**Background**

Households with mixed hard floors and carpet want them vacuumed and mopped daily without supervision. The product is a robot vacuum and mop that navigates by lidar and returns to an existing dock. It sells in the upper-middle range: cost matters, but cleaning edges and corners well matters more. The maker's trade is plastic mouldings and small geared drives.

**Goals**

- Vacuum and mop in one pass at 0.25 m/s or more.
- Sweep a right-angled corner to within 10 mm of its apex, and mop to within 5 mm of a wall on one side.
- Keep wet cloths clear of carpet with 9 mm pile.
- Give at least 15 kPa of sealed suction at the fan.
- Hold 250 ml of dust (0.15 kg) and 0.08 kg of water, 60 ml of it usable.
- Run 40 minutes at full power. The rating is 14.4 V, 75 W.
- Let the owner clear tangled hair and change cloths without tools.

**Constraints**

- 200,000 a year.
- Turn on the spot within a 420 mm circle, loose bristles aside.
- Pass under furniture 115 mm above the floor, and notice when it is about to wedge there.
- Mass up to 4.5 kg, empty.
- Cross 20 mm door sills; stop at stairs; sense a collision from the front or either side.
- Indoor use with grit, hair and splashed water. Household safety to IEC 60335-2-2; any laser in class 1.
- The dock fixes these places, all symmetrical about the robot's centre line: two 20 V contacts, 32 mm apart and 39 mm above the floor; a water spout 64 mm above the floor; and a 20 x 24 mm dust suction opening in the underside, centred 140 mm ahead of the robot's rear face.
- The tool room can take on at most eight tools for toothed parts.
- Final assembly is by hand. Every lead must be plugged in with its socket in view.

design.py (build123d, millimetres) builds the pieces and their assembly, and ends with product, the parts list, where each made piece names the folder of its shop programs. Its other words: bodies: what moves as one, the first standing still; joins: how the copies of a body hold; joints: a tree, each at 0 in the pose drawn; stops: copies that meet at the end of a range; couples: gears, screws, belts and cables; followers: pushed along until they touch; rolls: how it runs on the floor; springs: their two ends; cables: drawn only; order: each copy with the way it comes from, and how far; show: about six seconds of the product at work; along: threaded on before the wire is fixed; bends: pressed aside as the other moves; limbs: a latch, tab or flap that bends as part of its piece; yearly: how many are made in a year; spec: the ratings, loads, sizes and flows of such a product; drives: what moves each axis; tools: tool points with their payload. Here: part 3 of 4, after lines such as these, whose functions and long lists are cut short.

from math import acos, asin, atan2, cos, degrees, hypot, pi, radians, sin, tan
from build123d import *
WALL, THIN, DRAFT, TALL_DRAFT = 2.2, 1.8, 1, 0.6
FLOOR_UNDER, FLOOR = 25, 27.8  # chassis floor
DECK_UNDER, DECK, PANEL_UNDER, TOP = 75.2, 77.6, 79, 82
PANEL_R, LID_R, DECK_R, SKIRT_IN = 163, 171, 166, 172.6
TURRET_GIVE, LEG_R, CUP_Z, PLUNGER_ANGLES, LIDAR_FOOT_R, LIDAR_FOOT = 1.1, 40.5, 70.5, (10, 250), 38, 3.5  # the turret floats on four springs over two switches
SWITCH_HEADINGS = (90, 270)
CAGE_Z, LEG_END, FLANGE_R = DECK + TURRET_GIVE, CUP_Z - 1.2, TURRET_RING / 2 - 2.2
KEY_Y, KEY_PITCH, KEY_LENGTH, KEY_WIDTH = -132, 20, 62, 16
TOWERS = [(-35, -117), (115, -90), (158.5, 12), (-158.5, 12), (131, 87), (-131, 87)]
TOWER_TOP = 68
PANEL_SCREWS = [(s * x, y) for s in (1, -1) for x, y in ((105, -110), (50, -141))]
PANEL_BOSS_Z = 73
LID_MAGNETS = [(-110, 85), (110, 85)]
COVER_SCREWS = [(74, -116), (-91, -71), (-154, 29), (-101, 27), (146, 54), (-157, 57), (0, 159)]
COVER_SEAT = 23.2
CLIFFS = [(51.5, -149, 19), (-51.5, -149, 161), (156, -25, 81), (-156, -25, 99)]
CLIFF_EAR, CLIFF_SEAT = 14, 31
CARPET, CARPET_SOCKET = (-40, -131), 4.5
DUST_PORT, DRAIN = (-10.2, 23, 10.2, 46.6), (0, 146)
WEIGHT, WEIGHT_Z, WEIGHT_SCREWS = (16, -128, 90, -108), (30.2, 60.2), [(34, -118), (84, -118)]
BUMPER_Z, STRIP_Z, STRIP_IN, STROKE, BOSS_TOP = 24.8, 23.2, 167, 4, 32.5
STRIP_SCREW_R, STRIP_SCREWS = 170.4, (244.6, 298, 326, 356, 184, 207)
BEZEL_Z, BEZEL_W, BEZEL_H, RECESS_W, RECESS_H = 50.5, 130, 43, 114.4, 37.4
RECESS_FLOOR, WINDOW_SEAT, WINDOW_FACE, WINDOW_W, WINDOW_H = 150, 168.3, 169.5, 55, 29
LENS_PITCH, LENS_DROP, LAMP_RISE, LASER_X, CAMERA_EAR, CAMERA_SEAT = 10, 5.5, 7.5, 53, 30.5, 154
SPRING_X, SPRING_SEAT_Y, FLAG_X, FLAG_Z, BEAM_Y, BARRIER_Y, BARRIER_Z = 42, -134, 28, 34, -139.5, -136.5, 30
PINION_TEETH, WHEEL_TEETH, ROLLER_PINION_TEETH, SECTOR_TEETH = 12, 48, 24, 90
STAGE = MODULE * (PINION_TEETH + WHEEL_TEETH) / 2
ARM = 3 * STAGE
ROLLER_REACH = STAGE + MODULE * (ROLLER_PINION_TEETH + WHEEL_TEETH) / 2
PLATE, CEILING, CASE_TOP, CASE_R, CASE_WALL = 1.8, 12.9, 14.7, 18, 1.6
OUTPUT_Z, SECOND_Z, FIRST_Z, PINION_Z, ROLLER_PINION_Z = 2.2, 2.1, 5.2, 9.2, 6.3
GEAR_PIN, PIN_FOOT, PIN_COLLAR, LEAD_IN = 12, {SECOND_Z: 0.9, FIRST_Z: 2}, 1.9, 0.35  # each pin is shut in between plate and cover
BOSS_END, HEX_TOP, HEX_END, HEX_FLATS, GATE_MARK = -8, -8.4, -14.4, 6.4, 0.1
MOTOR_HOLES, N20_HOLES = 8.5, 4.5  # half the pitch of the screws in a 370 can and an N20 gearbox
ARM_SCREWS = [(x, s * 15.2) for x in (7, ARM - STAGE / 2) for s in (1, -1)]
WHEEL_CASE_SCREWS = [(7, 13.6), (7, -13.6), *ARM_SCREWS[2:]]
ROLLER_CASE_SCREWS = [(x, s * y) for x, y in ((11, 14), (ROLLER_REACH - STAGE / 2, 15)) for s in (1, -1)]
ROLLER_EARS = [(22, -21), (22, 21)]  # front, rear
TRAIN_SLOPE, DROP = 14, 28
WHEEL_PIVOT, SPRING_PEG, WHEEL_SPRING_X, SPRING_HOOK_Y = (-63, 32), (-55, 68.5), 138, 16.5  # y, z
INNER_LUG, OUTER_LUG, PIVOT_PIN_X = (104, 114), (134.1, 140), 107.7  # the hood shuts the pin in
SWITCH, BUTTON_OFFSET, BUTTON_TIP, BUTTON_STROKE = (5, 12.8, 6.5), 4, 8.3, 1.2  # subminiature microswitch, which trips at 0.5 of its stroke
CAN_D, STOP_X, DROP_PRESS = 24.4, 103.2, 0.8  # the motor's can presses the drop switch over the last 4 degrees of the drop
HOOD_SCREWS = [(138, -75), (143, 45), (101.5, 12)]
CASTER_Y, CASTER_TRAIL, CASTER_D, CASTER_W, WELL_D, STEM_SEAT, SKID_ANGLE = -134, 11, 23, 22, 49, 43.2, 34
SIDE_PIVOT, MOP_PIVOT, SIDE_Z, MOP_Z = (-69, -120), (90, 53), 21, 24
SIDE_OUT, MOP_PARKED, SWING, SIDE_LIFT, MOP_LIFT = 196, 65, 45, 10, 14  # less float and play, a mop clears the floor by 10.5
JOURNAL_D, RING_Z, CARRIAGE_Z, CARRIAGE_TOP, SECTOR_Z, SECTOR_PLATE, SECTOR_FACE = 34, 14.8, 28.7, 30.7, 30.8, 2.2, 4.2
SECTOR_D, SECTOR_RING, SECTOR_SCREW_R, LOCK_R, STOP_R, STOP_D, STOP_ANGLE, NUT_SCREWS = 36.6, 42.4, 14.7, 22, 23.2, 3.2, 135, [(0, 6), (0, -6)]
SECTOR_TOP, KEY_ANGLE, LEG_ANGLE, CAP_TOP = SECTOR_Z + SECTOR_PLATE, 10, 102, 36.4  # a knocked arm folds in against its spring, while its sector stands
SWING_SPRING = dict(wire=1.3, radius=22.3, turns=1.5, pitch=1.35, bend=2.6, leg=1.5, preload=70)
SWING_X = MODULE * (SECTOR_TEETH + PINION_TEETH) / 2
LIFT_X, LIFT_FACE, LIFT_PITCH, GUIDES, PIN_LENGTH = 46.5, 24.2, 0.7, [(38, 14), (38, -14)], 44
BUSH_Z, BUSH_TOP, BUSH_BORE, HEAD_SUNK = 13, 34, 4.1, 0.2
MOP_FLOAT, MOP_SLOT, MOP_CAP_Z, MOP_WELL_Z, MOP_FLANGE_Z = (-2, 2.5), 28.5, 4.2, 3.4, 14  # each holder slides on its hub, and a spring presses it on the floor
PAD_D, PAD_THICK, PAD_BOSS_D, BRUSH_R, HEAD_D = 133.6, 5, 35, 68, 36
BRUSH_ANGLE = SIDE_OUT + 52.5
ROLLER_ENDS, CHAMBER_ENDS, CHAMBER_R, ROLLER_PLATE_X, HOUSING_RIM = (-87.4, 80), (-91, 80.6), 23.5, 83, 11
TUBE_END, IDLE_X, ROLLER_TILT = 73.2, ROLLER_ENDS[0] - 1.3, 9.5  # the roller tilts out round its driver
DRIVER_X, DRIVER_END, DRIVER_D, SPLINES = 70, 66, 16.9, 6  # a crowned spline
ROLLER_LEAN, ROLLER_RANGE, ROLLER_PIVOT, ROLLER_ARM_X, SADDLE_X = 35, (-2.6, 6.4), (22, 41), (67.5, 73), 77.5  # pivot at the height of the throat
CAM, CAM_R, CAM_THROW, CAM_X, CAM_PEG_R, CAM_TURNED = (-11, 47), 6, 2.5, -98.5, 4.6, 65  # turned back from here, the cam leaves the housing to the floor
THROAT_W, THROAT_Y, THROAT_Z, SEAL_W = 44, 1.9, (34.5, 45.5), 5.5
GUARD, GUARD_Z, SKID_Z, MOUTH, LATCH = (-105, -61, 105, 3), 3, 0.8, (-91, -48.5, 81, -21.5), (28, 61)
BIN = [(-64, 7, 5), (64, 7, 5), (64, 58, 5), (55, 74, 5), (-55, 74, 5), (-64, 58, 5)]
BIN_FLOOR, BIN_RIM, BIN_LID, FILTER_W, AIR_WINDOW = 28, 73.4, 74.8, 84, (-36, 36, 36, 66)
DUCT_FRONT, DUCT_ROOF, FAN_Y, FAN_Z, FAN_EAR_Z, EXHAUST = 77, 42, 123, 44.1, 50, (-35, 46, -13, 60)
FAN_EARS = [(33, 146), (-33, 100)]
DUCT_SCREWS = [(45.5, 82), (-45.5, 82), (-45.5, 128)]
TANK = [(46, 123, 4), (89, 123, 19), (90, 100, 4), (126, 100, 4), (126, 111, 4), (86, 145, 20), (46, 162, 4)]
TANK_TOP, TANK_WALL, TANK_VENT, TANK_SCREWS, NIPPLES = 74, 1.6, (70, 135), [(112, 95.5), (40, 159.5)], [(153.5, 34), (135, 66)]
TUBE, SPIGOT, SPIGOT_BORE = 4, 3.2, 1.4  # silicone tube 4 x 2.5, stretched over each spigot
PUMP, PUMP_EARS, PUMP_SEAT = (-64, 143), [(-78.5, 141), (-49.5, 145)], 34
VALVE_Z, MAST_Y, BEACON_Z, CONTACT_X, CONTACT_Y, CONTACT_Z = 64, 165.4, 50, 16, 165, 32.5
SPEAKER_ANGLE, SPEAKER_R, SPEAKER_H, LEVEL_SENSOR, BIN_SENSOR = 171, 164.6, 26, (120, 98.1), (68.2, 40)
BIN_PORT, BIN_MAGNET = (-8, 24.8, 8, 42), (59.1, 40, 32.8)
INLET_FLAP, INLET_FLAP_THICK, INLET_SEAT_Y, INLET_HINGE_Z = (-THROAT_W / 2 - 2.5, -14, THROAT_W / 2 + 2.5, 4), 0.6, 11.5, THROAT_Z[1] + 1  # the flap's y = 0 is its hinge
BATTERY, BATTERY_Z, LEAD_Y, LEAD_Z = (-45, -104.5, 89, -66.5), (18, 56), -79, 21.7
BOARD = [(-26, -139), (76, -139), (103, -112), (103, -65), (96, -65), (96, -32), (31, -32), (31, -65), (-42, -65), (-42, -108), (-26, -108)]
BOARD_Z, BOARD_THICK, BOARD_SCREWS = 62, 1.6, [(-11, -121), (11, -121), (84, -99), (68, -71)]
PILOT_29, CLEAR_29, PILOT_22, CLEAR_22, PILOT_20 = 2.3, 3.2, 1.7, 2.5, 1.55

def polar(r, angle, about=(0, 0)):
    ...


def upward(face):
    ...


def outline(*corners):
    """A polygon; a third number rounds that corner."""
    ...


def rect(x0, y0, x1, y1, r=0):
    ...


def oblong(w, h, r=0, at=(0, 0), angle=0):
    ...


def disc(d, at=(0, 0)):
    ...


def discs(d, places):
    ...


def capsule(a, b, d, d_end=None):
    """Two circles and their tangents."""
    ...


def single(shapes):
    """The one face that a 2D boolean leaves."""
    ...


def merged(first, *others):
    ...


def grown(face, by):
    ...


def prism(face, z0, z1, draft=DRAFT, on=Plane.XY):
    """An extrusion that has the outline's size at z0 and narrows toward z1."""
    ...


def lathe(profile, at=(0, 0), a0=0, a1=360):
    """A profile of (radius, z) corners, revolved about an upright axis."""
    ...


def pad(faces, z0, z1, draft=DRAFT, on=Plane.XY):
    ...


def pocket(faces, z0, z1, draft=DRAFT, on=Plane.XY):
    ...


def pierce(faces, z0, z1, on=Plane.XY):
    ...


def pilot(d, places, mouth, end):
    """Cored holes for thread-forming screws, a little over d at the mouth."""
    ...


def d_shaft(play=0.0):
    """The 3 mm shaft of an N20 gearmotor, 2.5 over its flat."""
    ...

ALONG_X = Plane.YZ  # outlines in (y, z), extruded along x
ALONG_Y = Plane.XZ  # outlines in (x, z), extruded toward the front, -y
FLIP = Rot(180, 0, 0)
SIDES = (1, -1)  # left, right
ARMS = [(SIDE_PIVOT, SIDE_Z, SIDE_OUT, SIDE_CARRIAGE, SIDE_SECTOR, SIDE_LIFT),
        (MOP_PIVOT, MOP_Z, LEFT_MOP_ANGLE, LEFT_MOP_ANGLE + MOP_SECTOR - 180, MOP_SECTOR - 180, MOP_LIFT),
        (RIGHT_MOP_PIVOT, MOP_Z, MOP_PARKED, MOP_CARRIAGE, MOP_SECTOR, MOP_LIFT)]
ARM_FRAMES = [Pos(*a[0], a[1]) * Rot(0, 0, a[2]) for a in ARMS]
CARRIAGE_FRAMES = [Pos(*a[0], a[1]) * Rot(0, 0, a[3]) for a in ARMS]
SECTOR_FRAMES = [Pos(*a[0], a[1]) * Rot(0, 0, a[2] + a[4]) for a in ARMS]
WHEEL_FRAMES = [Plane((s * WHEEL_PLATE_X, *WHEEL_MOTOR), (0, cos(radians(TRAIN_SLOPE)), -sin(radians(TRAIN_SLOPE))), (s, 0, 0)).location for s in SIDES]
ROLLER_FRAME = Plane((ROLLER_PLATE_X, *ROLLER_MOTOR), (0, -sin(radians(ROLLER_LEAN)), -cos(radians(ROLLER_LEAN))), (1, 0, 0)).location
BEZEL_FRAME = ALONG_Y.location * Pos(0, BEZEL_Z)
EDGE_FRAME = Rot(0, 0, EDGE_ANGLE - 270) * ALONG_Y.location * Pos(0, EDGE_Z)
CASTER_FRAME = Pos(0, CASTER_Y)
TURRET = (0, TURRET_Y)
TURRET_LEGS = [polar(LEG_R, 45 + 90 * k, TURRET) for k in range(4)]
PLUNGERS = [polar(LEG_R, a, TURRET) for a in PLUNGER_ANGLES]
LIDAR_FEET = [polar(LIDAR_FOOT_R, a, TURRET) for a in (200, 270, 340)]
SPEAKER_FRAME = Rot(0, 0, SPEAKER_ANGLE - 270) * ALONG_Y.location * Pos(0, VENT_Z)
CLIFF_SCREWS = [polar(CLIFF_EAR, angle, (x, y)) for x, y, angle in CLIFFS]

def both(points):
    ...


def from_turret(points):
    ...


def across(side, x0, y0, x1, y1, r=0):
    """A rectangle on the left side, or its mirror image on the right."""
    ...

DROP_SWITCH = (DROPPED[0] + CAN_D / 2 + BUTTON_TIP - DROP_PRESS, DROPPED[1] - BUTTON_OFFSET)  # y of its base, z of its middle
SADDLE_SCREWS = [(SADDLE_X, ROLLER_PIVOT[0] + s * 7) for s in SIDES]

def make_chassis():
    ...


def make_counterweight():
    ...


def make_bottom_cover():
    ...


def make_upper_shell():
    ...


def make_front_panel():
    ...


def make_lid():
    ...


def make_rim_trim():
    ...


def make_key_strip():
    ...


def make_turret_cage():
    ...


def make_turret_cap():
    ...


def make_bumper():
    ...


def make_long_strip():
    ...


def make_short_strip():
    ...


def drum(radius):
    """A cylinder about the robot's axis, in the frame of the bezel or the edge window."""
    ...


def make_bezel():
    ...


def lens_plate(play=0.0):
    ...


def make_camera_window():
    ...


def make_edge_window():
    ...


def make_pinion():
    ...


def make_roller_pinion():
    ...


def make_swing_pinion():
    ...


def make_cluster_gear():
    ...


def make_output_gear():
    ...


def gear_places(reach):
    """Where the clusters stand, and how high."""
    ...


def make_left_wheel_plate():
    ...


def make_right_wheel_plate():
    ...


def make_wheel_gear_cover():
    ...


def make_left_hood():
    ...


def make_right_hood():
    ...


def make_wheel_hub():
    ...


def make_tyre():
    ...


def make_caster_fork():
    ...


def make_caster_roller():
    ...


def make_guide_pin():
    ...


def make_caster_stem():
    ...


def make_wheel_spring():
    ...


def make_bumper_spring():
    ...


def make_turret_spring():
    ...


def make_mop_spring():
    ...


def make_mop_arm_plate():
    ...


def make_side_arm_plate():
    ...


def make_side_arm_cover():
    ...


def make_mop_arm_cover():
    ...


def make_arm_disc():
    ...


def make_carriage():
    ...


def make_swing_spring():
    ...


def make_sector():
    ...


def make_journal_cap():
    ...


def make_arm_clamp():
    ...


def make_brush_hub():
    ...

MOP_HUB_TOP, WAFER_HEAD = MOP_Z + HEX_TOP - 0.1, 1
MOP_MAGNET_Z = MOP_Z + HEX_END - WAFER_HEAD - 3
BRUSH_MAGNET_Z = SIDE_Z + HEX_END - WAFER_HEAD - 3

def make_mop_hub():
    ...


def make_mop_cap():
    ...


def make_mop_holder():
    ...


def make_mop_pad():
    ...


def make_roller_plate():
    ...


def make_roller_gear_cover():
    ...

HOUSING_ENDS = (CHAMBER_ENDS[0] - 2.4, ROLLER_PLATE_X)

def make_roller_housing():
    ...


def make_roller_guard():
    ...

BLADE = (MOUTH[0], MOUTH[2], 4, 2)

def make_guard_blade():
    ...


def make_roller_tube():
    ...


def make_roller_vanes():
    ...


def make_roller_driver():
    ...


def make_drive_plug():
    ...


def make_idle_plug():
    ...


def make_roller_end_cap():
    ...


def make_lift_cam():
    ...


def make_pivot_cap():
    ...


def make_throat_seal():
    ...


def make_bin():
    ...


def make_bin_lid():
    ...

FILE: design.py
def make_bin_gasket():
    with BuildPart() as gasket:
        pad(outline(*BIN), 0, 2, 0)
        pierce(grown(outline(*BIN), -WALL - 0.1), -1, 3)
    return gasket.part


FLAP, FLAP_THICK = (DUST_PORT[0] + 0.8, DUST_PORT[1] + 0.6, DUST_PORT[2] - 0.8, DUST_PORT[3] - 0.6), 2  # it swings down through the cover's port


def make_dust_flap():
    with BuildPart() as flap:
        pad(rect(*FLAP, 2), 0, FLAP_THICK, 0)
    return flap.part


def make_inlet_flap():
    with BuildPart() as flap:
        pad(rect(*INLET_FLAP, 2), 0, INLET_FLAP_THICK, 0)
    return flap.part


GASKET_FOAM = 5  # the bin squeezes it by over a quarter


def make_duct_gasket():
    x0, z0, x1, z1 = AIR_WINDOW
    with BuildPart() as gasket:
        pad(rect(x0 - 5, z0 - 5, x1 + 5, z1 + 5, 8), 0, GASKET_FOAM, 0)
        pierce(rect(*AIR_WINDOW, 3), -1, GASKET_FOAM + 1)
    return gasket.part


def make_fan_gasket():
    with BuildPart() as gasket:
        pad(disc(46), 0, 3, 0)
        pierce(disc(30), -1, 4)
    return gasket.part


def plenum(inset):
    return rect(-41 + inset, DUCT_FRONT + inset, 41 - inset, 87.6 - inset, 2 - inset)


def tunnel(inset, front=80):
    return outline((-41 + inset, front), (41 - inset, front), (41 - inset, 150.5 - inset, 6 - inset), (-41 + inset, 150.5 - inset, 6 - inset))


def make_duct_floor():
    with BuildPart() as floor:
        pad(tunnel(2.02, DUCT_FRONT + 2.02), FLOOR, FLOOR + THIN, TALL_DRAFT)
        pad([across(s, 19.2, 90, 20.8, 140) for s in SIDES], FLOOR + THIN, DUCT_ROOF - 2, TALL_DRAFT)  # keep floor and roof apart under suction
    return floor.part


def make_fan_duct():
    with BuildPart() as duct:
        pad(plenum(0), FLOOR, 71.5, TALL_DRAFT)
        pad(tunnel(0), FLOOR, DUCT_ROOF, TALL_DRAFT)
        pad([capsule(p, (p[0] * 0.9, p[1]), 6.4) for p in DUCT_SCREWS], FLOOR, FLOOR + 2.4, 0)
        pad(discs(6.2, DUCT_SCREWS), FLOOR, FLOOR + 9.5)
        pad(discs(6.2, FAN_EARS), DUCT_ROOF, FAN_EAR_Z)
        pocket(plenum(2), FLOOR, 69.5, TALL_DRAFT)
        pocket(tunnel(2), FLOOR, DUCT_ROOF - 2, TALL_DRAFT)
        pilot(PILOT_29, DUCT_SCREWS, FLOOR, FLOOR + 10)
        pilot(PILOT_29, FAN_EARS, FAN_EAR_Z, DUCT_ROOF - 0.8)
        pierce(disc(30, (0, FAN_Y)), DUCT_ROOF - 3, DUCT_ROOF + 1)
        pierce(rect(*AIR_WINDOW, 3), -DUCT_FRONT - 3, -DUCT_FRONT + 2, ALONG_Y)
    return duct.part


TANK_FOOT = FLOOR + 2


def make_tank():
    x = TANK[0][0]
    with BuildPart() as tank:
        pad(outline(*TANK), TANK_FOOT, TANK_TOP, TALL_DRAFT)
        pad(discs(SPIGOT + 0.2, NIPPLES), x + 1, x - 7, 1, ALONG_X)
        pocket(grown(outline(*TANK), -TANK_WALL), TANK_FOOT, TANK_TOP - TANK_WALL, TALL_DRAFT)
        pocket(discs(SPIGOT_BORE + 0.2, NIPPLES), x - 7, x + 3.5, DRAFT, ALONG_X)
        pierce(disc(3, TANK_VENT), TANK_TOP - 3, TANK_TOP + 1)
    return tank.part


def make_tank_floor():
    roots = [(TANK_SCREWS[0][0], TANK[2][1] + 2), (TANK[0][0] + 3, TANK_SCREWS[1][1] - 3)]
    with BuildPart() as floor:
        pad([outline(*TANK), *(capsule(p, q, 6.4) for p, q in zip(TANK_SCREWS, roots))], FLOOR, TANK_FOOT, 0)
        pad(grown(outline(*TANK), -TANK_WALL - 0.05), TANK_FOOT, TANK_FOOT + 2)
        pocket(grown(outline(*TANK), -TANK_WALL - 1.4), TANK_FOOT + 2, TANK_FOOT)
        pad(discs(6.2, TANK_SCREWS), TANK_FOOT, FLOOR + 9.5)
        pilot(PILOT_29, TANK_SCREWS, FLOOR, FLOOR + 10)
    return floor.part


CONTACT = dict(thick=0.5, width=10, tail=7, foot=5.3, height=12, radius=0.5)


def make_contact():
    t, w, tail, foot, height, r = CONTACT.values()
    with BuildPart() as contact:
        pad(outline((-tail, 0), (foot + t, 0, r + t), (foot + t, height), (foot, height), (foot, t, r), (-tail, t)), -w / 2, w / 2, 0, ALONG_X)
        pierce([disc(CLEAR_22), disc(1.4, (0, -tail + 2.2))], -1, 1)
    return contact.part


def make_main_board():
    with BuildPart() as board:
        pad(outline(*((x, y, 2) for x, y in BOARD)), 0, BOARD_THICK, 0)
        pierce(discs(2.7, BOARD_SCREWS + LIDAR_FEET), -1, 3)
    return board.part


# ======== Bought parts, to their catalogue sizes

def turned(*profile):
    with BuildPart() as part:
        add(lathe(profile))
    return part.part


def cross_recess(d, z):
    pierce([oblong(d, d / 5), oblong(d / 5, d)], z - d / 3, z + 1)


def pan_screw(d, length, head, high, point):
    with BuildPart() as screw:
        add(lathe([(0, -length), (0.3 if point else d * 0.38, -length), (d / 2, -length + (point or 0.3)), (d / 2, 0), (head / 2, 0), (head / 2, high, high * 0.45), (0, high)]))
        cross_recess(head * 0.55, high)
    return screw.part


def flat_screw(d, length, point):
    with BuildPart() as screw:
        add(lathe([(0, -length), (0.1 if point else d * 0.38, -length), (d / 2, -length + (point or 0.2)), (d / 2, -d / 2), (d, 0), (0, 0)]))
        cross_recess(d * 1.1, 0)
    return screw.part


def wafer_screw(d, length, head):
    with BuildPart() as screw:
        add(lathe([(0, -length), (0.3, -length), (d / 2, -length + 0.8 * d), (d / 2, 0), (head / 2, 0), (head / 2, WAFER_HEAD, 0.2), (0, WAFER_HEAD)]))
        cross_recess(d * 0.9, WAFER_HEAD)
    return screw.part


def dowel(d, length):
    c = d / 10
    return turned((0, 0), (d / 2 - c, 0), (d / 2, c), (d / 2, length - c), (d / 2 - c, length), (0, length))


def ring(bore, outside, width):
    return turned((bore / 2, 0), (outside / 2, 0), (outside / 2, width), (bore / 2, width))


def can_motor(d, length, boss, shaft, encoder=0):
    """The face is z = 0, and the can lies below it."""
    with BuildPart() as can:
        add(lathe([(0, -length), (d / 2, -length, 0.8), (d / 2, 0, 0.8), (boss / 2, 0), (boss / 2, 1.5), (0, 1.5)]))
        if encoder:
            pad(disc(d - 2), -length, -length - encoder, 0)
        pierce(disc(shaft + 0.04), -length + 2, 2)
        pierce(discs(2.5, [(0, s * MOTOR_HOLES) for s in SIDES]), -4, 1)
    return can.part


def motor_shaft(d, inside, outside):
    return turned((0, -inside + 2.05), (d / 2, -inside + 2.05), (d / 2, outside - 0.3), (d / 2 - 0.3, outside), (0, outside))


def make_n20():
    with BuildPart() as motor:
        pad(oblong(10, 12, 0.5), 0, -9, 0)
        pad(single(disc(12) & oblong(10, 12)), -9, -24, 0)
        pierce(disc(3.04), -8, 1)
        pierce(discs(1.6, [(0, s * N20_HOLES) for s in SIDES]), -3, 1)
    return motor.part


def make_lead_nut():
    with BuildPart() as nut:
        pad(oblong(9, 16, 4), -2, 0, 0)
        pad(disc(7), 0, 4, 0)
        pierce([disc(4.04), *discs(1.6, NUT_SCREWS)], -3, 5)
    return nut.part


def n20_shaft(length):
    with BuildPart() as shaft:
        pad(disc(3), -7.95, 2, 0)
        pad(d_shaft(), 2, length, 0)
    return shaft.part


def make_tuft():
    spine = [(31, 2.7), (52, 0.98), (BRUSH_R, 1.1)]
    with BuildPart() as tuft:
        pad(rect(24, -1.4, 32.5, 1.4), 1.8, 3.6, 0)
        for k in range(-3, 4):
            rise = (k % 2) * 1.7
            low, high = ([(r - 31, z + s * (0.8 + 0.1 * i) + rise * i / 2 + k % 2 * 0.04 + k * 0.012) for i, (r, z) in enumerate(spine)] for s in (-1, 1))
            strand = Face(Wire([Edge.make_three_point_arc(*low), Edge.make_line(low[2], high[2]), Edge.make_three_point_arc(*high[::-1]), Edge.make_line(high[0], low[0])]))
            add(Pos(31.5, k * 0.25) * Rot(0, 0, k * 2.4) * prism(upward(strand), -0.55, 0.55, 0, ALONG_Y))
    return tuft.part


def make_lidar_base():
    motor, feet, seat = (-43, 10), from_turret(LIDAR_FEET), BOARD_Z + BOARD_THICK
    with BuildPart() as base:
        pad(disc(64), 67, 79, 0)
        pad(capsule((0, 0), motor, 40, 27), 70, 74.6, 0)  # belt cover
        pad(disc(24.4, motor), 59, 70, 0)
        pad(discs(6, feet), seat, seat + LIDAR_FOOT, 0)
        pad([capsule((x * 0.8, y * 0.8), (x, y), 5.6) for x, y in feet], seat + 1.4, seat + LIDAR_FOOT, 0)
        pad(discs(5, [(x * 0.8, y * 0.8) for x, y in feet]), seat + 1.4, 68, 0)
        pierce(discs(CLEAR_22, feet), 60, 68)
        pierce(disc(25.1), 72, 80)
    return base.part

def make_lidar_rotor():
    with BuildPart() as rotor:
        add(lathe([(0, 72.05), (12.5, 72.05), (12.5, 79.4), (30, 79.4), (29.5, 97, 2), (0, 97)]))
        pierce([disc(8, (-9, 86)), disc(5, (10, 86))], 24, 32, ALONG_Y)  # lens and laser
    return rotor.part


def make_fan_case():
    x0, z0, x1, z1 = EXHAUST
    with BuildPart() as fan:
        pad([disc(70), rect(x0 + 0.2, 0, x1 + 1, 43)], FAN_Z, z1 + 1.5, 0)
        pad([capsule((x * 0.7, (y - FAN_Y) * 0.7), (x, y - FAN_Y), 8) for x, y in FAN_EARS], FAN_EAR_Z, FAN_EAR_Z + 2, 0)
        pad(disc(46), z1 + 1.5, z1 + 3, 0)  # driver board
        pad(disc(28), z1 + 3, 71, 0)
        pierce([disc(66), rect(x0 + 2.2, 0, x1 - 1, 44)], z0, z1)
        pierce(disc(28), FAN_Z - 1, z0)
        pierce(disc(4.05), z1, 69)
        pierce(discs(CLEAR_29, [(x, y - FAN_Y) for x, y in FAN_EARS]), FAN_EAR_Z - 1, FAN_EAR_Z + 3)
    return fan.part


def make_impeller():
    z0, z1 = EXHAUST[1], EXHAUST[3]
    with BuildPart() as impeller:
        pad(disc(54), z1 - 2, z1 - 0.4, 0)
        pad([oblong(15, 1, 0, polar(19, 40 * k), 40 * k + 35) for k in range(9)], z0 + 1, z1 - 2, 0)
        pad(disc(4), z1 - 5, 68.95, 0)
    return impeller.part


def make_pump():
    ears = [(x - PUMP[0], y - PUMP[1]) for x, y in PUMP_EARS]
    with BuildPart() as pump:
        pad(disc(19), FLOOR + 0.5, 50, 0)
        pad(oblong(19, 19, 4), 50, 66, 0)
        pad(capsule(*ears, 7), PUMP_SEAT, PUMP_SEAT + 1.6, 0)
        pad(discs(SPIGOT, [(-5, 55), (5, 55), (0, 61)]), 9, 15, 0, ALONG_Y)
        pierce(discs(CLEAR_22, ears), PUMP_SEAT - 1, PUMP_SEAT + 3)
    return pump.part


def make_camera():
    with BuildPart() as camera:
        pad(oblong(46, 25, 2), 148, WINDOW_SEAT - 1.6, 0)
        pad(oblong(2 * CAMERA_EAR + 6, 7, 3), CAMERA_SEAT - 1.6, CAMERA_SEAT, 0)
        pad(lens_plate(), WINDOW_SEAT - 1.6, WINDOW_FACE, 0)
        pierce(discs(CLEAR_22, both([(CAMERA_EAR, 0)])), 150, 156)
        pierce(discs(8, [(k * LENS_PITCH, -LENS_DROP) for k in (-1, 0, 1)]), WINDOW_FACE - 2.5, WINDOW_FACE + 1)
    return camera.part


def make_cliff_sensor():
    with BuildPart() as sensor:
        pad(oblong(18, 8.4, 4.2), 21, FLOOR, 0)
        pad(oblong(19.4, 10, 5), FLOOR, FLOOR + 1.6, 0)
        pad(rect(8.4, -2.5, 10.8, 2.5), FLOOR + 0.2, CLIFF_SEAT, 0)
        pad(merged(rect(8.4, -2.5, CLIFF_EAR, 2.5), disc(5.4, (CLIFF_EAR, 0))), CLIFF_SEAT, CLIFF_SEAT + 1.6, 0)
        pierce(disc(CLEAR_22, (CLIFF_EAR, 0)), CLIFF_SEAT - 1, CLIFF_SEAT + 3)
        add([lathe([(0, 19.5), (3.4, 19.5, 1.4), (3.4, 21), (0, 21)], (s * 4.2, 0)) for s in SIDES])
    return sensor.part


def make_light_barrier():
    """Its slot lies level, and is open to the front and to both sides."""
    slot = FLAG_Z - BARRIER_Z
    with BuildPart() as barrier:
        pad(rect(-3, BEAM_Y - BARRIER_Y - 2, 3, 4.5), 0, 2 * slot, 0)
        pad(disc(3), -4, 0, 0)
        pierce(rect(-4, -8, 4, 2.3), slot - 1.5, slot + 1.5)
    return barrier.part


def make_carpet_sensor():
    with BuildPart() as sensor:
        add(lathe([(0, 15.2), (5, 15.2), (5.4, 14.4), (7, 14.4), (7, FLOOR_UNDER), (0, FLOOR_UNDER)]))
        pad(oblong(6, 3.6, 0, (0, CARPET_SOCKET)), FLOOR_UNDER, FLOOR + 1.2, 0)  # its socket looks up through the chassis
    return sensor.part


def make_line_laser():
    back = RECESS_FLOOR - 1.6
    with BuildPart() as laser:
        pad(oblong(6, 17, 1), back - 4.5, back, 0)
        pad(oblong(3.3, 13.9, 1), back, RECESS_FLOOR, 0)
    return laser.part


def make_switch():
    """It stands on z = 0, with its button up."""
    at = (0, BUTTON_OFFSET)
    with BuildPart() as switch:
        pad(oblong(*SWITCH[:2]), 0, SWITCH[2], 0)
        pierce(oblong(2.5, 2.5, 0, at), 5, SWITCH[2] + 1)
        pierce(oblong(3.5, 3.5, 0, at), 4 - BUTTON_STROKE, 5)
    return switch.part


def make_switch_button():
    with BuildPart() as button:
        pad(oblong(3.4, 3.4, 0, (0, BUTTON_OFFSET)), 4, 5, 0)
        pad(oblong(2.4, 2.4, 0, (0, BUTTON_OFFSET)), 5, BUTTON_TIP, 0)
    return button.part


def make_speaker():
    with BuildPart() as speaker:
        pad(oblong(20, SPEAKER_H, 5), SPEAKER_R, SKIRT_IN, 0)
        add(drum(SKIRT_IN - 1.2), mode=Mode.INTERSECT)
    return speaker.part


def make_refill_valve():
    """Along z, which is the robot's -y; the dock pushes its flange against the mast."""
    mouth, flange, back = -SKIRT_IN + 0.8, -MAST_Y - 1.1, -MAST_Y + 3.4
    return turned((2.6, mouth), (4, mouth), (4, flange - 1.2), (5.5, flange - 1.2), (5.5, flange), (4, flange), (4, back), (SPIGOT / 2, back), (SPIGOT / 2, back + 5), (1, back + 5), (1, back - 2), (2.2, back - 3))


def block(face, z0, z1):
    with BuildPart() as part:
        pad(face, z0, z1, 0)
    return part.part


def make_battery():
    with BuildPart() as pack:
        pad(rect(BATTERY[1], BATTERY_Z[0], BATTERY[3], BATTERY_Z[1], 8), BATTERY[0] + 0.5, BATTERY[2] - 0.5, 0, ALONG_X)
        pad(oblong(12, 5, 0.5, (LEAD_Y, LEAD_Z)), BATTERY[2] - 1, BATTERY[2] + 6, 0, ALONG_X)  # its socket lies under the chassis, behind the bottom cover
    return pack.part


def make_filter():
    with BuildPart() as hepa:
        pad(oblong(FILTER_W - 0.3, 9.4), 0, 41.5, 0)
        pierce([oblong(1.6, 8, 0, (4 * k, -2)) for k in range(-9, 10)], 4, 38)
    return hepa.part


# ======== Places of the copies

def down(places, z):
    return [Pos(x, y, z) for x, y in places]


def up(places, z):
    return [Pos(x, y, z) * FLIP for x, y in places]


def each(frames, places):
    return [f * p for f in frames for p in places]


# The six gear cases: left wheel, right wheel, side brush, left mop, right mop, roller
CASES = [*((f, ARM) for f in WHEEL_FRAMES + ARM_FRAMES), (ROLLER_FRAME, ROLLER_REACH)]
CASE_SCREWS = [WHEEL_CASE_SCREWS] * 2 + [ARM_SCREWS] * 3 + [ROLLER_CASE_SCREWS]
OUTPUTS = [f * Pos(reach, 0) for f, reach in CASES]
MOTOR_SCREWS = [(0, s * MOTOR_HOLES) for s in SIDES]
N20_SCREWS = [(0, s * N20_HOLES) for s in SIDES]
ARM_MOTORS = [f * Pos(0, 0, CASE_TOP) * FLIP for f in ARM_FRAMES]
LIFT_MOTORS = [f * Pos(LIFT_X, 0, LIFT_FACE) for f in CARRIAGE_FRAMES]
SWING_MOTORS = [CARRIAGE_FRAMES[k] * Pos(SWING_X, 0, CARRIAGE_Z) for k in (0, 2)]
SWING_PHASES = [Rot(0, 0, (ARMS[k][3] - ARMS[k][2] - ARMS[k][4]) * SECTOR_TEETH / PINION_TEETH) for k in (0, 2)]
CAM_MOTOR = Plane((HOUSING_ENDS[0] + 2.6, *CAM), (0, 0, 1), (-1, 0, 0)).location
CAM_SHAFT = CAM_MOTOR * Rot(0, 0, -90 - CAM_TURNED)
BRUSH = Pos(*polar(ARM, SIDE_OUT, SIDE_PIVOT)) * Rot(0, 0, BRUSH_ANGLE)
OUTPUTS[2] *= Rot(0, 0, BRUSH_ANGLE - SIDE_OUT)
MOPS = [Pos(*polar(ARM, a[2], a[0])) * Rot(0, 0, a[2]) for a in ARMS[1:]]
ROLLER_AXIS = OUTPUTS[5] * Pos(0, 0, -ROLLER_PLATE_X)  # z is the robot's x
X_AXIS = Rot(0, 90, 0)
DROP_SWITCHES = [Pos(s * STOP_X, *DROP_SWITCH) * ALONG_Y.location for s in SIDES]
TURRET_SWITCHES = [Pos(*at, BOARD_Z + BOARD_THICK) * Rot(0, 0, heading) * Pos(0, -BUTTON_OFFSET) for at, heading in zip(PLUNGERS, SWITCH_HEADINGS)]
SWING_FRAMES = [SECTOR_FRAMES[k] for k in (0, 2)]
SWING_SPRINGS = [f * Rot(0, 0, LEG_ANGLE) * Pos(0, 0, SECTOR_TOP + 0.05 + SWING_SPRING["wire"] / 2) for f in SWING_FRAMES]
INLET_FLAP_PLACE = Pos(0, INLET_SEAT_Y, BIN_FLOOR + 1) * Rot(DRAFT, 0, 0) * Pos(0, INLET_FLAP_THICK, INLET_HINGE_Z - BIN_FLOOR - 1) * ALONG_Y.location
BUMPER_SPRINGS = [Pos(s * SPRING_X, SPRING_SEAT_Y, BEZEL_Z) * Rot(90, 0, 0) for s in SIDES]
FILTER_PLACE = Pos(0, 66.25, BIN_FLOOR + THIN + 0.1) * Rot(-DRAFT, 0, 0)

if __name__ == "__main__":
    screw_29, screw_22, long_22 = pan_screw(2.9, 9.5, 5.5, 2.4, 2.3), pan_screw(2.2, 6.5, 4.2, 1.8, 1.8), pan_screw(2.2, 9.5, 4.2, 1.8, 1.8)
    flat_20, flat_30, flat_16, motor_screw = flat_screw(2, 8, 2.4), flat_screw(3, 10, 3.6), flat_screw(1.6, 4, 0), pan_screw(2.5, 5, 5, 2.1, 0)
    cluster, pinion, output_gear, guide_pin, n20 = make_cluster_gear(), make_pinion(), make_output_gear(), make_guide_pin(), make_n20()
    wheel_cover, hub, tyre, wheel_spring, bumper_spring = make_wheel_gear_cover(), make_wheel_hub(), make_tyre(), make_wheel_spring(), make_bumper_spring()
    mop_plate, mop_cover, carriage, sector, swing_pinion = make_mop_arm_plate(), make_mop_arm_cover(), make_carriage(), make_sector(), make_swing_pinion()
    holder, cloth, tuft, lead_nut, pivot_cap, contact = make_mop_holder(), make_mop_pad(), make_tuft(), make_lead_nut(), make_pivot_cap(), make_contact()
    cliff, barrier, laser, switch, button = make_cliff_sensor(), make_light_barrier(), make_line_laser(), make_switch(), make_switch_button()
    mop_hub, mop_cap, mop_spring, journal_cap, swing_spring, turret_spring = make_mop_hub(), make_mop_cap(), make_mop_spring(), make_journal_cap(), make_swing_spring(), make_turret_spring()
    wafer_30, wafer_22 = wafer_screw(3, 10, 6.2), wafer_screw(2.2, 6.5, 6.5)
    wheel_motor, wheel_shaft = can_motor(CAN_D, 30.8, 6.4, 2, 2.5), motor_shaft(2, 30.8, CEILING - 0.2)
    arm_motor, arm_shaft = can_motor(CAN_D, 16, 6.4, 2), motor_shaft(2, 16, CASE_TOP - PINION_Z)
    outer_688, inner_688, gear_pin, pivot_pin, magnet = ring(10.7, 16, 5), ring(8, 10.6, 5), dowel(2, GEAR_PIN), dowel(4, 12), dowel(6, 2)
    lead_screw = turned((0, -7.95), (1.5, -7.95), (1.5, 0.1), (2, 0.1), (2, 22.5), (1.6, 23), (0, 23))
    weight_screw, board_screw, wheel_pin, mop_magnet = pan_screw(4, 10, 8, 3.1, 0), pan_screw(2.2, 6, 4, 1.6, 0), dowel(4, 40), dowel(8, 3)
    swing_shaft, lens = n20_shaft(7.3), turned((0, 0), (4, 0), (4, 2.4), (2.8, 2.4), (2.2, 1.2), (0, 1.8))
    assembly = Compound(children=[
        Location() * make_chassis(),  # Chassis-1
        Location() * make_counterweight(),  # Counterweight-1
        *[p * weight_screw for p in up(WEIGHT_SCREWS, FLOOR_UNDER)],  # Counterweight screw
        Location() * make_bottom_cover(),  # Bottom cover-1
        Location() * make_upper_shell(),  # Upper shell-1
        Location() * make_front_panel(),  # Front panel-1
        Location() * make_lid(),  # Lid-1
        Location() * make_rim_trim(),  # Rim trim-1
        Pos(0, KEY_Y) * make_key_strip(),  # Key strip-1
        Pos(*TURRET) * make_turret_cage(),  # Turret cage-1
        Pos(*TURRET) * make_turret_cap(),  # Turret cap-1
        *[p * turret_spring for p in down(TURRET_LEGS, CUP_Z)],  # Turret spring
        *[p * wafer_22 for p in up(TURRET_LEGS, LEG_END)],  # Turret screw
        *[p * switch for p in TURRET_SWITCHES],  # Turret switch
        *[p * button for p in TURRET_SWITCHES],  # Turret switch button
        Pos(*TURRET) * make_lidar_base(),  # Lidar base-1
        Pos(*TURRET) * make_lidar_rotor(),  # Lidar rotor-1
        *[p * screw_29 for p in up(COVER_SCREWS, COVER_SEAT)],  # Cover screw
        *[p * screw_29 for p in up(TOWERS, TOWER_TOP - 2)],  # Shell screw
        *[p * screw_22 for p in up(PANEL_SCREWS, PANEL_BOSS_Z - 1.5)],  # Panel screw
        *[p * long_22 for p in down(LIDAR_FEET, BOARD_Z + BOARD_THICK + LIDAR_FOOT)],  # Lidar screw
        *[p * magnet for z in (DECK - 2, DECK) for p in down(LID_MAGNETS, z)],  # Lid magnet
        SPEAKER_FRAME * make_speaker(),  # Speaker-1
        ALONG_Y.location * Pos(0, VALVE_Z) * make_refill_valve(),  # Refill valve-1
        Pos(0, MAST_Y + 3.25) * block(oblong(10, 4), BEACON_Z - 3.5, BEACON_Z + 3.5),  # Dock sensor-1
        Pos(*LEVEL_SENSOR) * block(oblong(7, 3), FLOOR, FLOOR + 36),  # Level sensor-1
        Pos(*BIN_SENSOR) * block(oblong(3, 8), FLOOR, FLOOR + 9),  # Bin sensor-1
        Location() * make_bumper(),  # Bumper-1
        Location() * make_long_strip(),  # Long strip-1
        Location() * make_short_strip(),  # Short strip-1
        *[p * flat_20 for p in up([polar(STRIP_SCREW_R, a) for a in STRIP_SCREWS], STRIP_Z)],  # Strip screw
        BEZEL_FRAME * make_bezel(),  # Bezel-1
        BEZEL_FRAME * make_camera_window(),  # Camera window-1
        BEZEL_FRAME * make_camera(),  # Camera-1
        *[BEZEL_FRAME * Pos(k * LENS_PITCH, -LENS_DROP, WINDOW_FACE - 2.5) * lens for k in (-1, 0, 1)],  # Lens
        BEZEL_FRAME * Pos(0, LAMP_RISE) * block(oblong(8, 7, 1), WINDOW_SEAT - 1.6, WINDOW_FACE),  # Lamp-1
        *[BEZEL_FRAME * Pos(s * LASER_X, 0) * laser for s in SIDES],  # Line laser
        *[BEZEL_FRAME * p * screw_22 for p in up(both([(CAMERA_EAR, 0)]), CAMERA_SEAT - 1.6)],  # Camera screw
        EDGE_FRAME * make_edge_window(),  # Edge window-1
        EDGE_FRAME * block(oblong(10, 24, 2), SKIRT_IN - 7.8, SKIRT_IN - 1.8),  # Edge sensor-1
        *[p * bumper_spring for p in BUMPER_SPRINGS],  # Bumper spring
        *[p * barrier for p in down(both([(FLAG_X, BARRIER_Y)]), BARRIER_Z)],  # Light barrier
        *[Pos(x, y) * Rot(0, 0, a) * cliff for x, y, a in CLIFFS],  # Cliff sensor
        *[p * screw_22 for p in down(CLIFF_SCREWS, CLIFF_SEAT + 1.6)],  # Cliff screw
        Pos(*CARPET) * make_carpet_sensor(),  # Carpet sensor-1
        CASTER_FRAME * make_caster_fork(),  # Caster fork-1
        CASTER_FRAME * Pos(0, 0, STEM_SEAT) * make_caster_stem(),  # Caster stem-1
        CASTER_FRAME * Pos(0, -CASTER_TRAIL, CASTER_D / 2) * X_AXIS * make_caster_roller(),  # Caster roller-1
        CASTER_FRAME * Pos(-15, -CASTER_TRAIL, CASTER_D / 2) * X_AXIS * dowel(3, 30),  # Caster pin-1
        *[f * output_gear for f in OUTPUTS],  # Output gear
        *[f * Pos(reach - STAGE, 0, SECOND_Z) * cluster for f, reach in CASES],  # Second gear
        *[f * Pos(STAGE, 0, FIRST_Z) * cluster for f, reach in CASES[:5]],  # First gear
        *[f * Pos(0, 0, PINION_Z) * pinion for f, reach in CASES[:5]],  # Pinion
        *[f * Pos(x, 0, PIN_FOOT[z]) * gear_pin for f, reach in CASES for x, z in gear_places(reach)],  # Gear pin
        *[f * Pos(0, 0, BOSS_END) * outer_688 for f in OUTPUTS],  # Bearing outer ring
        *[f * Pos(0, 0, BOSS_END) * inner_688 for f in OUTPUTS],  # Bearing inner ring
        *[f * p * flat_20 for (f, reach), screws in zip(CASES, CASE_SCREWS) for p in up(screws, 0)],  # Case screw
        *[p * motor_screw for p in each(WHEEL_FRAMES + ARM_MOTORS + [ROLLER_FRAME], down(MOTOR_SCREWS, PLATE))],  # Motor screw
        *[f * Pos(0, 0, HEX_END - WALL - GATE_MARK) * FLIP * screw_29 for f in OUTPUTS[:2]],  # Hub screw
        *[f * Pos(0, 0, z) * FLIP * wafer_30 for f, z in zip(OUTPUTS[3:] + OUTPUTS[2:3], (HEX_END, HEX_END, DRIVER_END + WAFER_HEAD - ROLLER_PLATE_X, HEX_END))],  # Wafer screw
        WHEEL_FRAMES[0] * make_left_wheel_plate(),  # Left wheel plate-1
        WHEEL_FRAMES[1] * make_right_wheel_plate(),  # Right wheel plate-1
        *[f * wheel_cover for f in WHEEL_FRAMES],  # Wheel gear cover
        *[f * wheel_motor for f in WHEEL_FRAMES],  # Wheel motor
        *[f * wheel_shaft for f in WHEEL_FRAMES],  # Wheel motor shaft
        *[f * hub for f in OUTPUTS[:2]],  # Wheel hub
        *[f * Rot(0, 0, (s - 1) * TRAIN_SLOPE) * tyre for f, s in zip(OUTPUTS, SIDES)],  # Tyre
        *[Pos(s * PIVOT_PIN_X, *WHEEL_PIVOT) * Rot(0, s * 90, 0) * wheel_pin for s in SIDES],  # Wheel pivot pin
        Location() * make_left_hood(),  # Left hood-1
        Location() * make_right_hood(),  # Right hood-1
        *[p * flat_30 for p in up(both(HOOD_SCREWS), FLOOR_UNDER)],  # Hood screw
        *[Pos(s * WHEEL_SPRING_X, SPRING_PEG[0] + 1.8, SPRING_PEG[1]) * Rot(-90, 0, 0) * wheel_spring for s in SIDES],  # Wheel spring
        *[p * switch for p in DROP_SWITCHES],  # Drop switch
        *[p * button for p in DROP_SWITCHES],  # Drop switch button
        ARM_FRAMES[0] * make_side_arm_plate(),  # Side arm plate-1
        ARM_FRAMES[0] * make_side_arm_cover(),  # Side arm cover-1
        ARM_FRAMES[0] * Pos(ARM - 1.5, 0, CASE_TOP - 0.4) * make_arm_disc(),  # Arm disc-1
        *[f * mop_plate for f in ARM_FRAMES[1:]],  # Mop arm plate
        *[f * mop_cover for f in ARM_FRAMES[1:]],  # Mop arm cover
        *[f * arm_motor for f in ARM_MOTORS],  # Arm motor
        *[f * arm_shaft for f in ARM_MOTORS],  # Arm motor shaft
        *[f * carriage for f in CARRIAGE_FRAMES],  # Carriage
        *[f * sector for f in SWING_FRAMES],  # Sector
        *[f * journal_cap for f in SWING_FRAMES],  # Journal cap
        *[f * swing_spring for f in SWING_SPRINGS],  # Swing spring
        SECTOR_FRAMES[1] * make_arm_clamp(),  # Arm clamp-1
        *[p * long_22 for p in each(SECTOR_FRAMES, down(both([(SECTOR_SCREW_R, 0)]), SECTOR_TOP))],  # Sector screw
        SECTOR_FRAMES[1] * Pos(LOCK_R, 0, SECTOR_TOP) * long_22,  # Lock screw-1
        *[f * p * guide_pin for f, arm in zip(CARRIAGE_FRAMES, ARMS) for p in down(GUIDES, BUSH_TOP + arm[5])],  # Guide pin
        *[f * n20 for f in LIFT_MOTORS],  # Lift motor
        *[f * lead_screw for f in LIFT_MOTORS],  # Lead screw
        *[f * Pos(LIFT_X, 0, CARRIAGE_Z) * lead_nut for f in CARRIAGE_FRAMES],  # Lead nut
        *[f * Pos(LIFT_X, 0) * p * flat_16 for f in CARRIAGE_FRAMES for p in down(NUT_SCREWS, CARRIAGE_TOP)],  # Nut screw
        *[f * n20 for f in SWING_MOTORS],  # Swing motor
        *[f * phase * swing_shaft for f, phase in zip(SWING_MOTORS, SWING_PHASES)],  # Swing motor shaft
        *[f * phase * Pos(0, 0, SECTOR_Z - CARRIAGE_Z) * swing_pinion for f, phase in zip(SWING_MOTORS, SWING_PHASES)],  # Swing pinion
        *[f * p * flat_16 for f, z in zip(LIFT_MOTORS + SWING_MOTORS + [CAM_MOTOR], [THIN] * 3 + [2 - HEAD_SUNK] * 2 + [2]) for p in down(N20_SCREWS, z)],  # Gearmotor screw
        BRUSH * make_brush_hub(),  # Brush hub-1
        *[BRUSH * Rot(0, 0, 120 * k) * tuft for k in range(3)],  # Tuft
        BRUSH * Pos(0, 0, BRUSH_MAGNET_Z) * mop_magnet,  # Brush magnet-1
        *[f * holder for f in MOPS],  # Mop holder
        *[f * mop_hub for f in MOPS],  # Mop hub
        *[f * mop_cap for f in MOPS],  # Mop cap
        *[f * Pos(0, 0, MOP_WELL_Z) * mop_spring for f in MOPS],  # Mop spring
        *[f * Pos(0, 0, MOP_MAGNET_Z) * mop_magnet for f in MOPS],  # Mop magnet
        *[f * cloth for f in MOPS],  # Mop pad
        Location() * make_roller_housing(),  # Roller housing-1
        Location() * make_roller_guard(),  # Roller guard-1
        Pos(0, MOUTH[3] + BLADE[2] / 2 + 0.2, GUARD_Z - BLADE[3] / 2) * make_guard_blade(),  # Guard blade-1
        ROLLER_FRAME * make_roller_plate(),  # Roller plate-1
        ROLLER_FRAME * make_roller_gear_cover(),  # Roller gear cover-1
        ROLLER_FRAME * can_motor(27.7, 38, 10, 2.3),  # Roller motor-1
        ROLLER_FRAME * motor_shaft(2.3, 38, 10),  # Roller motor shaft-1
        ROLLER_FRAME * Pos(0, 0, ROLLER_PINION_Z) * make_roller_pinion(),  # Roller pinion-1
        *[ROLLER_FRAME * p * screw_22 for p in down(ROLLER_EARS, PLATE + THIN)],  # Roller case screw
        ROLLER_AXIS * make_roller_tube(),  # Roller tube-1
        ROLLER_AXIS * Pos(0, 0, sum(ROLLER_ENDS) / 2) * make_roller_vanes(),  # Roller vanes-1
        ROLLER_AXIS * make_roller_driver(),  # Roller driver-1
        ROLLER_AXIS * Pos(0, 0, TUBE_END) * make_drive_plug(),  # Drive plug-1
        ROLLER_AXIS * Pos(0, 0, ROLLER_ENDS[0] - 0.8) * FLIP * make_idle_plug(),  # Idle plug-1
        ROLLER_AXIS * Pos(0, 0, IDLE_X - 4) * dowel(3, 14),  # Roller pin-1
        ROLLER_AXIS * Pos(0, 0, IDLE_X) * make_roller_end_cap(),  # Roller end cap-1
        ROLLER_AXIS * Pos(0, 0, IDLE_X - 4) * ring(5.3, 10, 4),  # Idle bearing outer ring-1
        ROLLER_AXIS * Pos(0, 0, IDLE_X - 4) * ring(3, 5.2, 4),  # Idle bearing inner ring-1
        *[Pos(s * ROLLER_ARM_X[0], *ROLLER_PIVOT) * Rot(0, s * 90, 0) * pivot_pin for s in SIDES],  # Roller pivot pin
        *[Pos(s * SADDLE_X, ROLLER_PIVOT[0], ROLLER_PIVOT[1] + 2.1) * pivot_cap for s in SIDES],  # Pivot cap
        *[p * long_22 for p in down(both(SADDLE_SCREWS), ROLLER_PIVOT[1] + 4.5)],  # Pivot cap screw
        CAM_MOTOR * n20,  # Cam motor-1
        CAM_SHAFT * n20_shaft(11.7),  # Cam motor shaft-1
        CAM_SHAFT * Pos(0, 0, HOUSING_ENDS[0] + 2.6 - CAM_X) * make_lift_cam(),  # Lift cam-1
        Pos(0, THROAT_Y, HOUSING_RIM) * Rot(TALL_DRAFT, 0, 0) * Pos(0, 0, -HOUSING_RIM) * ALONG_Y.location * Rot(0, 180, 0) * make_throat_seal(),  # Throat seal-1
        Location() * make_bin(),  # Bin-1
        Location() * make_bin_lid(),  # Bin lid-1
        Pos(0, 0, BIN_LID - 2) * make_bin_gasket(),  # Bin gasket-1
        FILTER_PLACE * make_filter(),  # Filter-1
        Pos(0, 0, BIN_FLOOR - FLAP_THICK) * make_dust_flap(),  # Dust flap-1
        INLET_FLAP_PLACE * make_inlet_flap(),  # Inlet flap-1
        Pos(*BIN_MAGNET) * X_AXIS * magnet,  # Bin magnet-1
        Location() * make_fan_duct(),  # Fan duct-1
        Location() * make_duct_floor(),  # Duct floor-1
        Pos(0, DUCT_FRONT, FLOOR) * Rot(-TALL_DRAFT, 0, 0) * Pos(0, 0, -FLOOR) * ALONG_Y.location * make_duct_gasket(),  # Duct gasket-1
        *[p * flat_30 for p in up(DUCT_SCREWS, FLOOR_UNDER)],  # Duct screw
        Pos(0, FAN_Y, DUCT_ROOF) * make_fan_gasket(),  # Fan gasket-1
        Pos(0, FAN_Y) * make_fan_case(),  # Fan-1
        Pos(0, FAN_Y) * make_impeller(),  # Impeller-1
        *[p * screw_29 for p in down(FAN_EARS, FAN_EAR_Z + 2)],  # Fan screw
        Location() * make_tank(),  # Tank-1
        Location() * make_tank_floor(),  # Tank floor-1
        Pos(*TANK_VENT) * block(disc(8), TANK_TOP, TANK_TOP + 0.3),  # Vent membrane-1
        *[p * flat_30 for p in up(TANK_SCREWS, FLOOR_UNDER)],  # Tank screw
        Pos(*PUMP) * make_pump(),  # Pump-1
        *[p * screw_22 for p in down(PUMP_EARS, PUMP_SEAT + 1.6)],  # Pump screw
        *[p * contact for p in down(both([(CONTACT_X, CONTACT_Y)]), CONTACT_Z)],  # Charging contact
        *[p * screw_22 for p in down(both([(CONTACT_X, CONTACT_Y)]), CONTACT_Z + CONTACT["thick"])],  # Contact screw
        Location() * make_battery(),  # Battery-1
        Pos(0, 0, BOARD_Z) * make_main_board(),  # Main board-1
        *[p * board_screw for p in down(BOARD_SCREWS, BOARD_Z + BOARD_THICK)],  # Board screw
    ])


# ======== The product

WHITE, BLACK, DARK, NATURAL = "#f4f4f6 plastic", "black plastic", "#3a3a3e plastic", "#efece2 plastic"
ACETAL = "acetal (POM)"


def made(material, finish, *names, **more):
    return {n: {"folder": n.lower().replace(" ", "_"), "material": material, "finish": finish, **more} for n in names}


def bought(what, *names, **more):
    return {n: {"bought": what, **more} for n in names}


def tapped(d, pitch, places, depth):
    return [{"male": False, "d": d, "pitch": pitch, "from": [x, y, 0], "to": [x, y, -depth]} for x, y in places]


def motor(what, case, shaft, grams, threads):
    return {**bought(what, case, finish="steel", material="steel", grams=grams, threads=threads), **bought(what, shaft, finish="steel", material="steel")}


def copies(name, *numbers):
    return [f"{name}-{n}" for n in numbers]


def run_of(name, first, count):
    return copies(name, *range(first, first + count))


def xyz(place):
    return list(place.position)


def way(frame, sign=1):
    return list(Plane(frame).z_dir * sign)


CAN_HOLES, N20_THREADS = tapped(2.5, 0.45, MOTOR_SCREWS, 4), tapped(1.6, 0.35, N20_SCREWS, 3)

LIFT_UNIT = "N20 gear motor 12 V 30:1 with M4 lead screw and flange nut"
CAMERA_UNIT = "colour camera module with three lenses and LED lamp, 5 V 1.5 W"
PIECES = {
    **made("ABS", WHITE, "Upper shell", "Front panel", "Lid", "Turret cage", "Turret cap", "Bumper", "Long strip", "Short strip"),
    **made("PBT-GF30", WHITE, "Side arm plate", "Side arm cover"),
    **made("PC-ABS V0", BLACK, "Chassis", "Bottom cover"),  # they enclose the battery
    **made("ABS", BLACK, "Bezel", "Left hood", "Right hood", "Roller housing", "Roller end cap", "Fan duct", "Duct floor"),
    **made("PBT-GF30", BLACK, "Left wheel plate", "Right wheel plate", "Wheel gear cover", "Mop arm plate", "Mop arm cover", "Roller plate", "Roller gear cover"),
    **made("ABS", DARK, "Roller guard"),
    **made("PA6-GF30", DARK, "Wheel hub"),
    **made("ABS", "#606064 plastic", "Mop holder"),
    **made("ABS", "#8e8f94 plastic", "Rim trim"),
    **made("PC", "#101014 plastic", "Camera window", "Edge window"),
    **made("PC", "clear", "Bin", "Bin lid"),
    **made("PP", NATURAL, "Tank", "Tank floor"),
    **made(ACETAL, NATURAL, "Output gear", "First gear", "Sector", "Lift cam", "Roller pinion", "Swing pinion"),
    **made(ACETAL, "#606064 plastic", "Mop hub", "Mop cap"),
    **made(ACETAL, BLACK, "Caster fork", "Pivot cap"),
    **made("PA6", NATURAL, "Drive plug", "Idle plug", "Pinion"),
    **made("PA6-GF30", NATURAL, "Second gear", "Roller driver"),
    **made("PA6", BLACK, "Caster roller", "Brush hub"),
    **made("PA6-GF30", BLACK, "Carriage", "Journal cap", "Arm clamp"),
    **made("TPE", "black rubber", "Tyre"),
    **made("TPE", "#55555a plastic", "Guard blade"),
    **made("rubber", "#4a4a4f plastic", "Roller vanes"),
    **made("silicone", WHITE, "Key strip"),
    **made("rubber EPDM", "black rubber", "Dust flap", "Inlet flap"),
    **made("foam", DARK, "Bin gasket", "Duct gasket", "Fan gasket", "Throat seal"),
    **made("felt", "#b4b4b8 plastic", "Mop pad"),
    **made("aluminium 6063-T6", "aluminium", "Roller tube"),
    **made("aluminium 5052-H32", "aluminium", "Arm disc"),
    **made("cold-heading steel C10C", "nickel", "Guide pin", "Caster stem"),
    **made("mild steel S235", "zinc steel", "Counterweight"),
    **made("spring steel", "steel", "Wheel spring", "Bumper spring", "Turret spring", "Swing spring"),
    **made("stainless steel 304", "steel", "Mop spring"),
    **made("brass C260", "nickel", "Charging contact"),
    **made("FR4", "green plastic", "Main board"),
    **bought("TAPPING 2.9x9.5", "Shell screw", "Fan screw"),
    **bought("TAPPING 2.9x9.5", "Cover screw", "Hub screw", finish="blackened steel"),
    **bought("TAPPING 2.2x6.5", "Panel screw", "Camera screw", "Roller case screw", "Cliff screw", "Pump screw", "Contact screw"),
    **bought("pan-head thread-forming screw 2.2 x 6", "Board screw", finish="zinc steel", material="steel", threads=[{"male": True, "d": 2.2, "pitch": -1, "from": [0, 0, 0], "to": [0, 0, -6]}]),
    **bought("TAPPING 2.2x9.5", "Sector screw", "Lock screw", "Pivot cap screw", "Lidar screw"),
    **bought("wafer-head thread-forming screw 3 x 10", "Wafer screw", finish="zinc steel", material="steel", threads=[{"male": True, "d": 3, "pitch": -1.3, "from": [0, 0, 0], "to": [0, 0, -10]}]),
    **bought("washer-head thread-forming screw 2.2 x 6.5", "Turret screw", finish="zinc steel", material="steel", threads=[{"male": True, "d": 2.2, "pitch": -1, "from": [0, 0, 0], "to": [0, 0, -6.5]}]),
    **bought("countersunk thread-forming screw 2 x 8", "Strip screw", "Case screw", finish="zinc steel", material="steel", threads=[{"male": True, "d": 2, "pitch": -0.9, "from": [0, 0, -1], "to": [0, 0, -8]}]),
    **bought("countersunk thread-forming screw 3 x 10", "Hood screw", "Duct screw", "Tank screw", finish="zinc steel", material="steel", threads=[{"male": True, "d": 3, "pitch": -1.3, "from": [0, 0, -1.5], "to": [0, 0, -10]}]),
    **bought("countersunk screw ISO 7046 M1.6 x 4 with locking patch", "Gearmotor screw", "Nut screw", finish="zinc steel", material="steel", threads=[{"male": True, "d": 1.6, "pitch": 0.35, "from": [0, 0, -0.8], "to": [0, 0, -4]}]),
    **bought("ISO7045 M2.5x5", "Motor screw"), **bought("ISO7045 M4x10", "Counterweight screw"),  # both go in with thread locker
    **bought("ISO2338 2x12", "Gear pin"), **bought("ISO2338 4x40", "Wheel pivot pin"),
    **{name: {"bought": f"half-length grooved pin ISO 8745 {size}", "finish": "steel", "material": "steel"} for name, size in (("Roller pivot pin", "4 x 12"), ("Roller pin", "3 x 14"), ("Caster pin", "3 x 30"))},
    **bought("BEARING 688", "Bearing outer ring", "Bearing inner ring"), **bought("BEARING 623", "Idle bearing outer ring", "Idle bearing inner ring"),
    **bought("MAGNET 6x2", "Lid magnet", "Bin magnet"), **bought("MAGNET 8x3", "Mop magnet", "Brush magnet"),
    **motor("brushed motor 370, 14.4 V 5 W, with Hall encoder and knurled shaft", "Wheel motor", "Wheel motor shaft", 56, CAN_HOLES),
    **motor("brushed motor 385, 14.4 V 12 W, with knurled shaft", "Roller motor", "Roller motor shaft", 80, CAN_HOLES),
    **motor("brushless motor 2416 with driver, direction input, speed output and knurled shaft, 14.4 V 5 W", "Arm motor", "Arm motor shaft", 32, CAN_HOLES),
    **motor("N20 gear motor 12 V 298:1", "Swing motor", "Swing motor shaft", 10, N20_THREADS),
    **motor("N20 gear motor 12 V 298:1, long shaft", "Cam motor", "Cam motor shaft", 10, N20_THREADS),
    **motor(LIFT_UNIT, "Lift motor", "Lead screw", 12, N20_THREADS),
    **bought(LIFT_UNIT, "Lead nut", finish="brass", material="brass", grams=2.5, threads=tapped(1.6, 0.35, NUT_SCREWS, 2)),
    **bought("360 degree lidar with belt motor, 5 V 2 W", "Lidar base", finish=BLACK, material="PC", grams=115),
    **bought("360 degree lidar with belt motor, 5 V 2 W", "Lidar rotor", finish=BLACK, material="PC", grams=55),
    **bought("suction fan with brushless motor, 14.4 V 60 W, 19 kPa", "Fan", finish=BLACK, material="PA6-GF30", grams=180),
    **bought("suction fan with brushless motor, 14.4 V 60 W, 19 kPa", "Impeller", finish=NATURAL, material="PA6-GF30", grams=12),
    **bought("diaphragm metering pump 12 V 1.5 W, two outlets, shut when at rest", "Pump", finish=DARK, material="PP", grams=42),
    **bought("lithium-ion battery pack 4S2P 18650, 14.4 V 5200 mAh, with protection, thermistor and socket", "Battery", finish="#e0b820 plastic", material="PVC", grams=415),
    **bought(CAMERA_UNIT, "Camera", finish="#4a4a50 plastic", material="PC", grams=24),
    **bought(CAMERA_UNIT, "Lens", finish="#16222e plastic", material="glass", grams=0.3),
    **bought(CAMERA_UNIT, "Lamp", finish="#ecebd2 plastic", material="PC", grams=0.3),
    **bought("infrared line laser module, class 1, 3.3 V 0.05 W", "Line laser", finish="#101014 plastic", material="PC", grams=3),
    **bought("infrared distance sensor module 3.3 V", "Edge sensor", finish=BLACK, material="PC", grams=3),
    **bought("infrared cliff sensor module 3.3 V", "Cliff sensor", finish="#101014 plastic", material="PC", grams=3),
    **bought("ultrasonic sensor 300 kHz, 14 mm, with socket", "Carpet sensor", finish=DARK, material="PBT-GF30", grams=4),
    **bought("slotted photo interrupter 3 mm", "Light barrier", finish=BLACK, material="PC", grams=1),
    **bought("twin infrared receiver module 38 kHz, 3.3 V", "Dock sensor", finish="#101014 plastic", material="PC", grams=1),
    **bought("capacitive level sensor strip 3.3 V", "Level sensor", finish="green plastic", material="FR4", grams=1.5),
    **bought("Hall switch module 3.3 V", "Bin sensor", finish=BLACK, material="PC", grams=0.5),
    **bought("subminiature microswitch 30 V 0.1 A", "Drop switch", "Turret switch", finish=BLACK, material="PBT-GF30", grams=1),
    **bought("subminiature microswitch 30 V 0.1 A", "Drop switch button", "Turret switch button", finish="red plastic", material=ACETAL),
    **bought("boxed loudspeaker 8 ohm 1 W", "Speaker", finish=BLACK, material="ABS", grams=12),
    **bought("check valve 8 mm with 3.2 mm barb", "Refill valve", finish="grey plastic", material="ABS", grams=2),
    **bought("watertight vent membrane 8 mm, weldable", "Vent membrane", finish="white plastic", material="PP"),
    **bought("pleated HEPA filter 84 x 41.5 x 10", "Filter", finish="white plastic", material="PP", grams=16),
    **bought("nylon bristle tuft 44 mm", "Tuft", finish="#6c6c70 plastic", material="PA6", grams=0.5, flexible=True),
}

BODIES, JOINTS, COUPLES, JOINS, DRIVES, STOPS, FOLLOWERS, SPRINGS = {"body": []}, [], [], [], [], [], [], []
UP, DOWN, FRONT, REAR, LEFT, RIGHT = [0, 0, 1], [0, 0, -1], [0, -1, 0], [0, 1, 0], [1, 0, 0], [-1, 0, 0]


def link(name, kind, on, at, axis, members, **more):
    """A body, and the joint of the same name that moves it."""
    BODIES[name] = members
    JOINTS.append({"name": name, "type": kind, "on": on, "moves": name, "at": list(at), "axis": list(axis), **more})


def fix(how, onto, *members):
    JOINS.extend([m, onto, how] for m in members)


def put(members, coming_from, travel, **more):
    return {"put": members if isinstance(members, list) else [members], "from": coming_from, "travel": travel, **more}


def group(name, *steps):
    return {"group": name, "steps": [s if isinstance(s, dict) else {"put": s if isinstance(s, list) else [s]} for s in steps]}


CASE_NAMES = ["left wheel", "right wheel", "side brush", "left mop", "right mop", "roller"]
CASE_PLATES = ["Left wheel plate-1", "Right wheel plate-1", "Side arm plate-1", "Mop arm plate-1", "Mop arm plate-2", "Roller plate-1"]
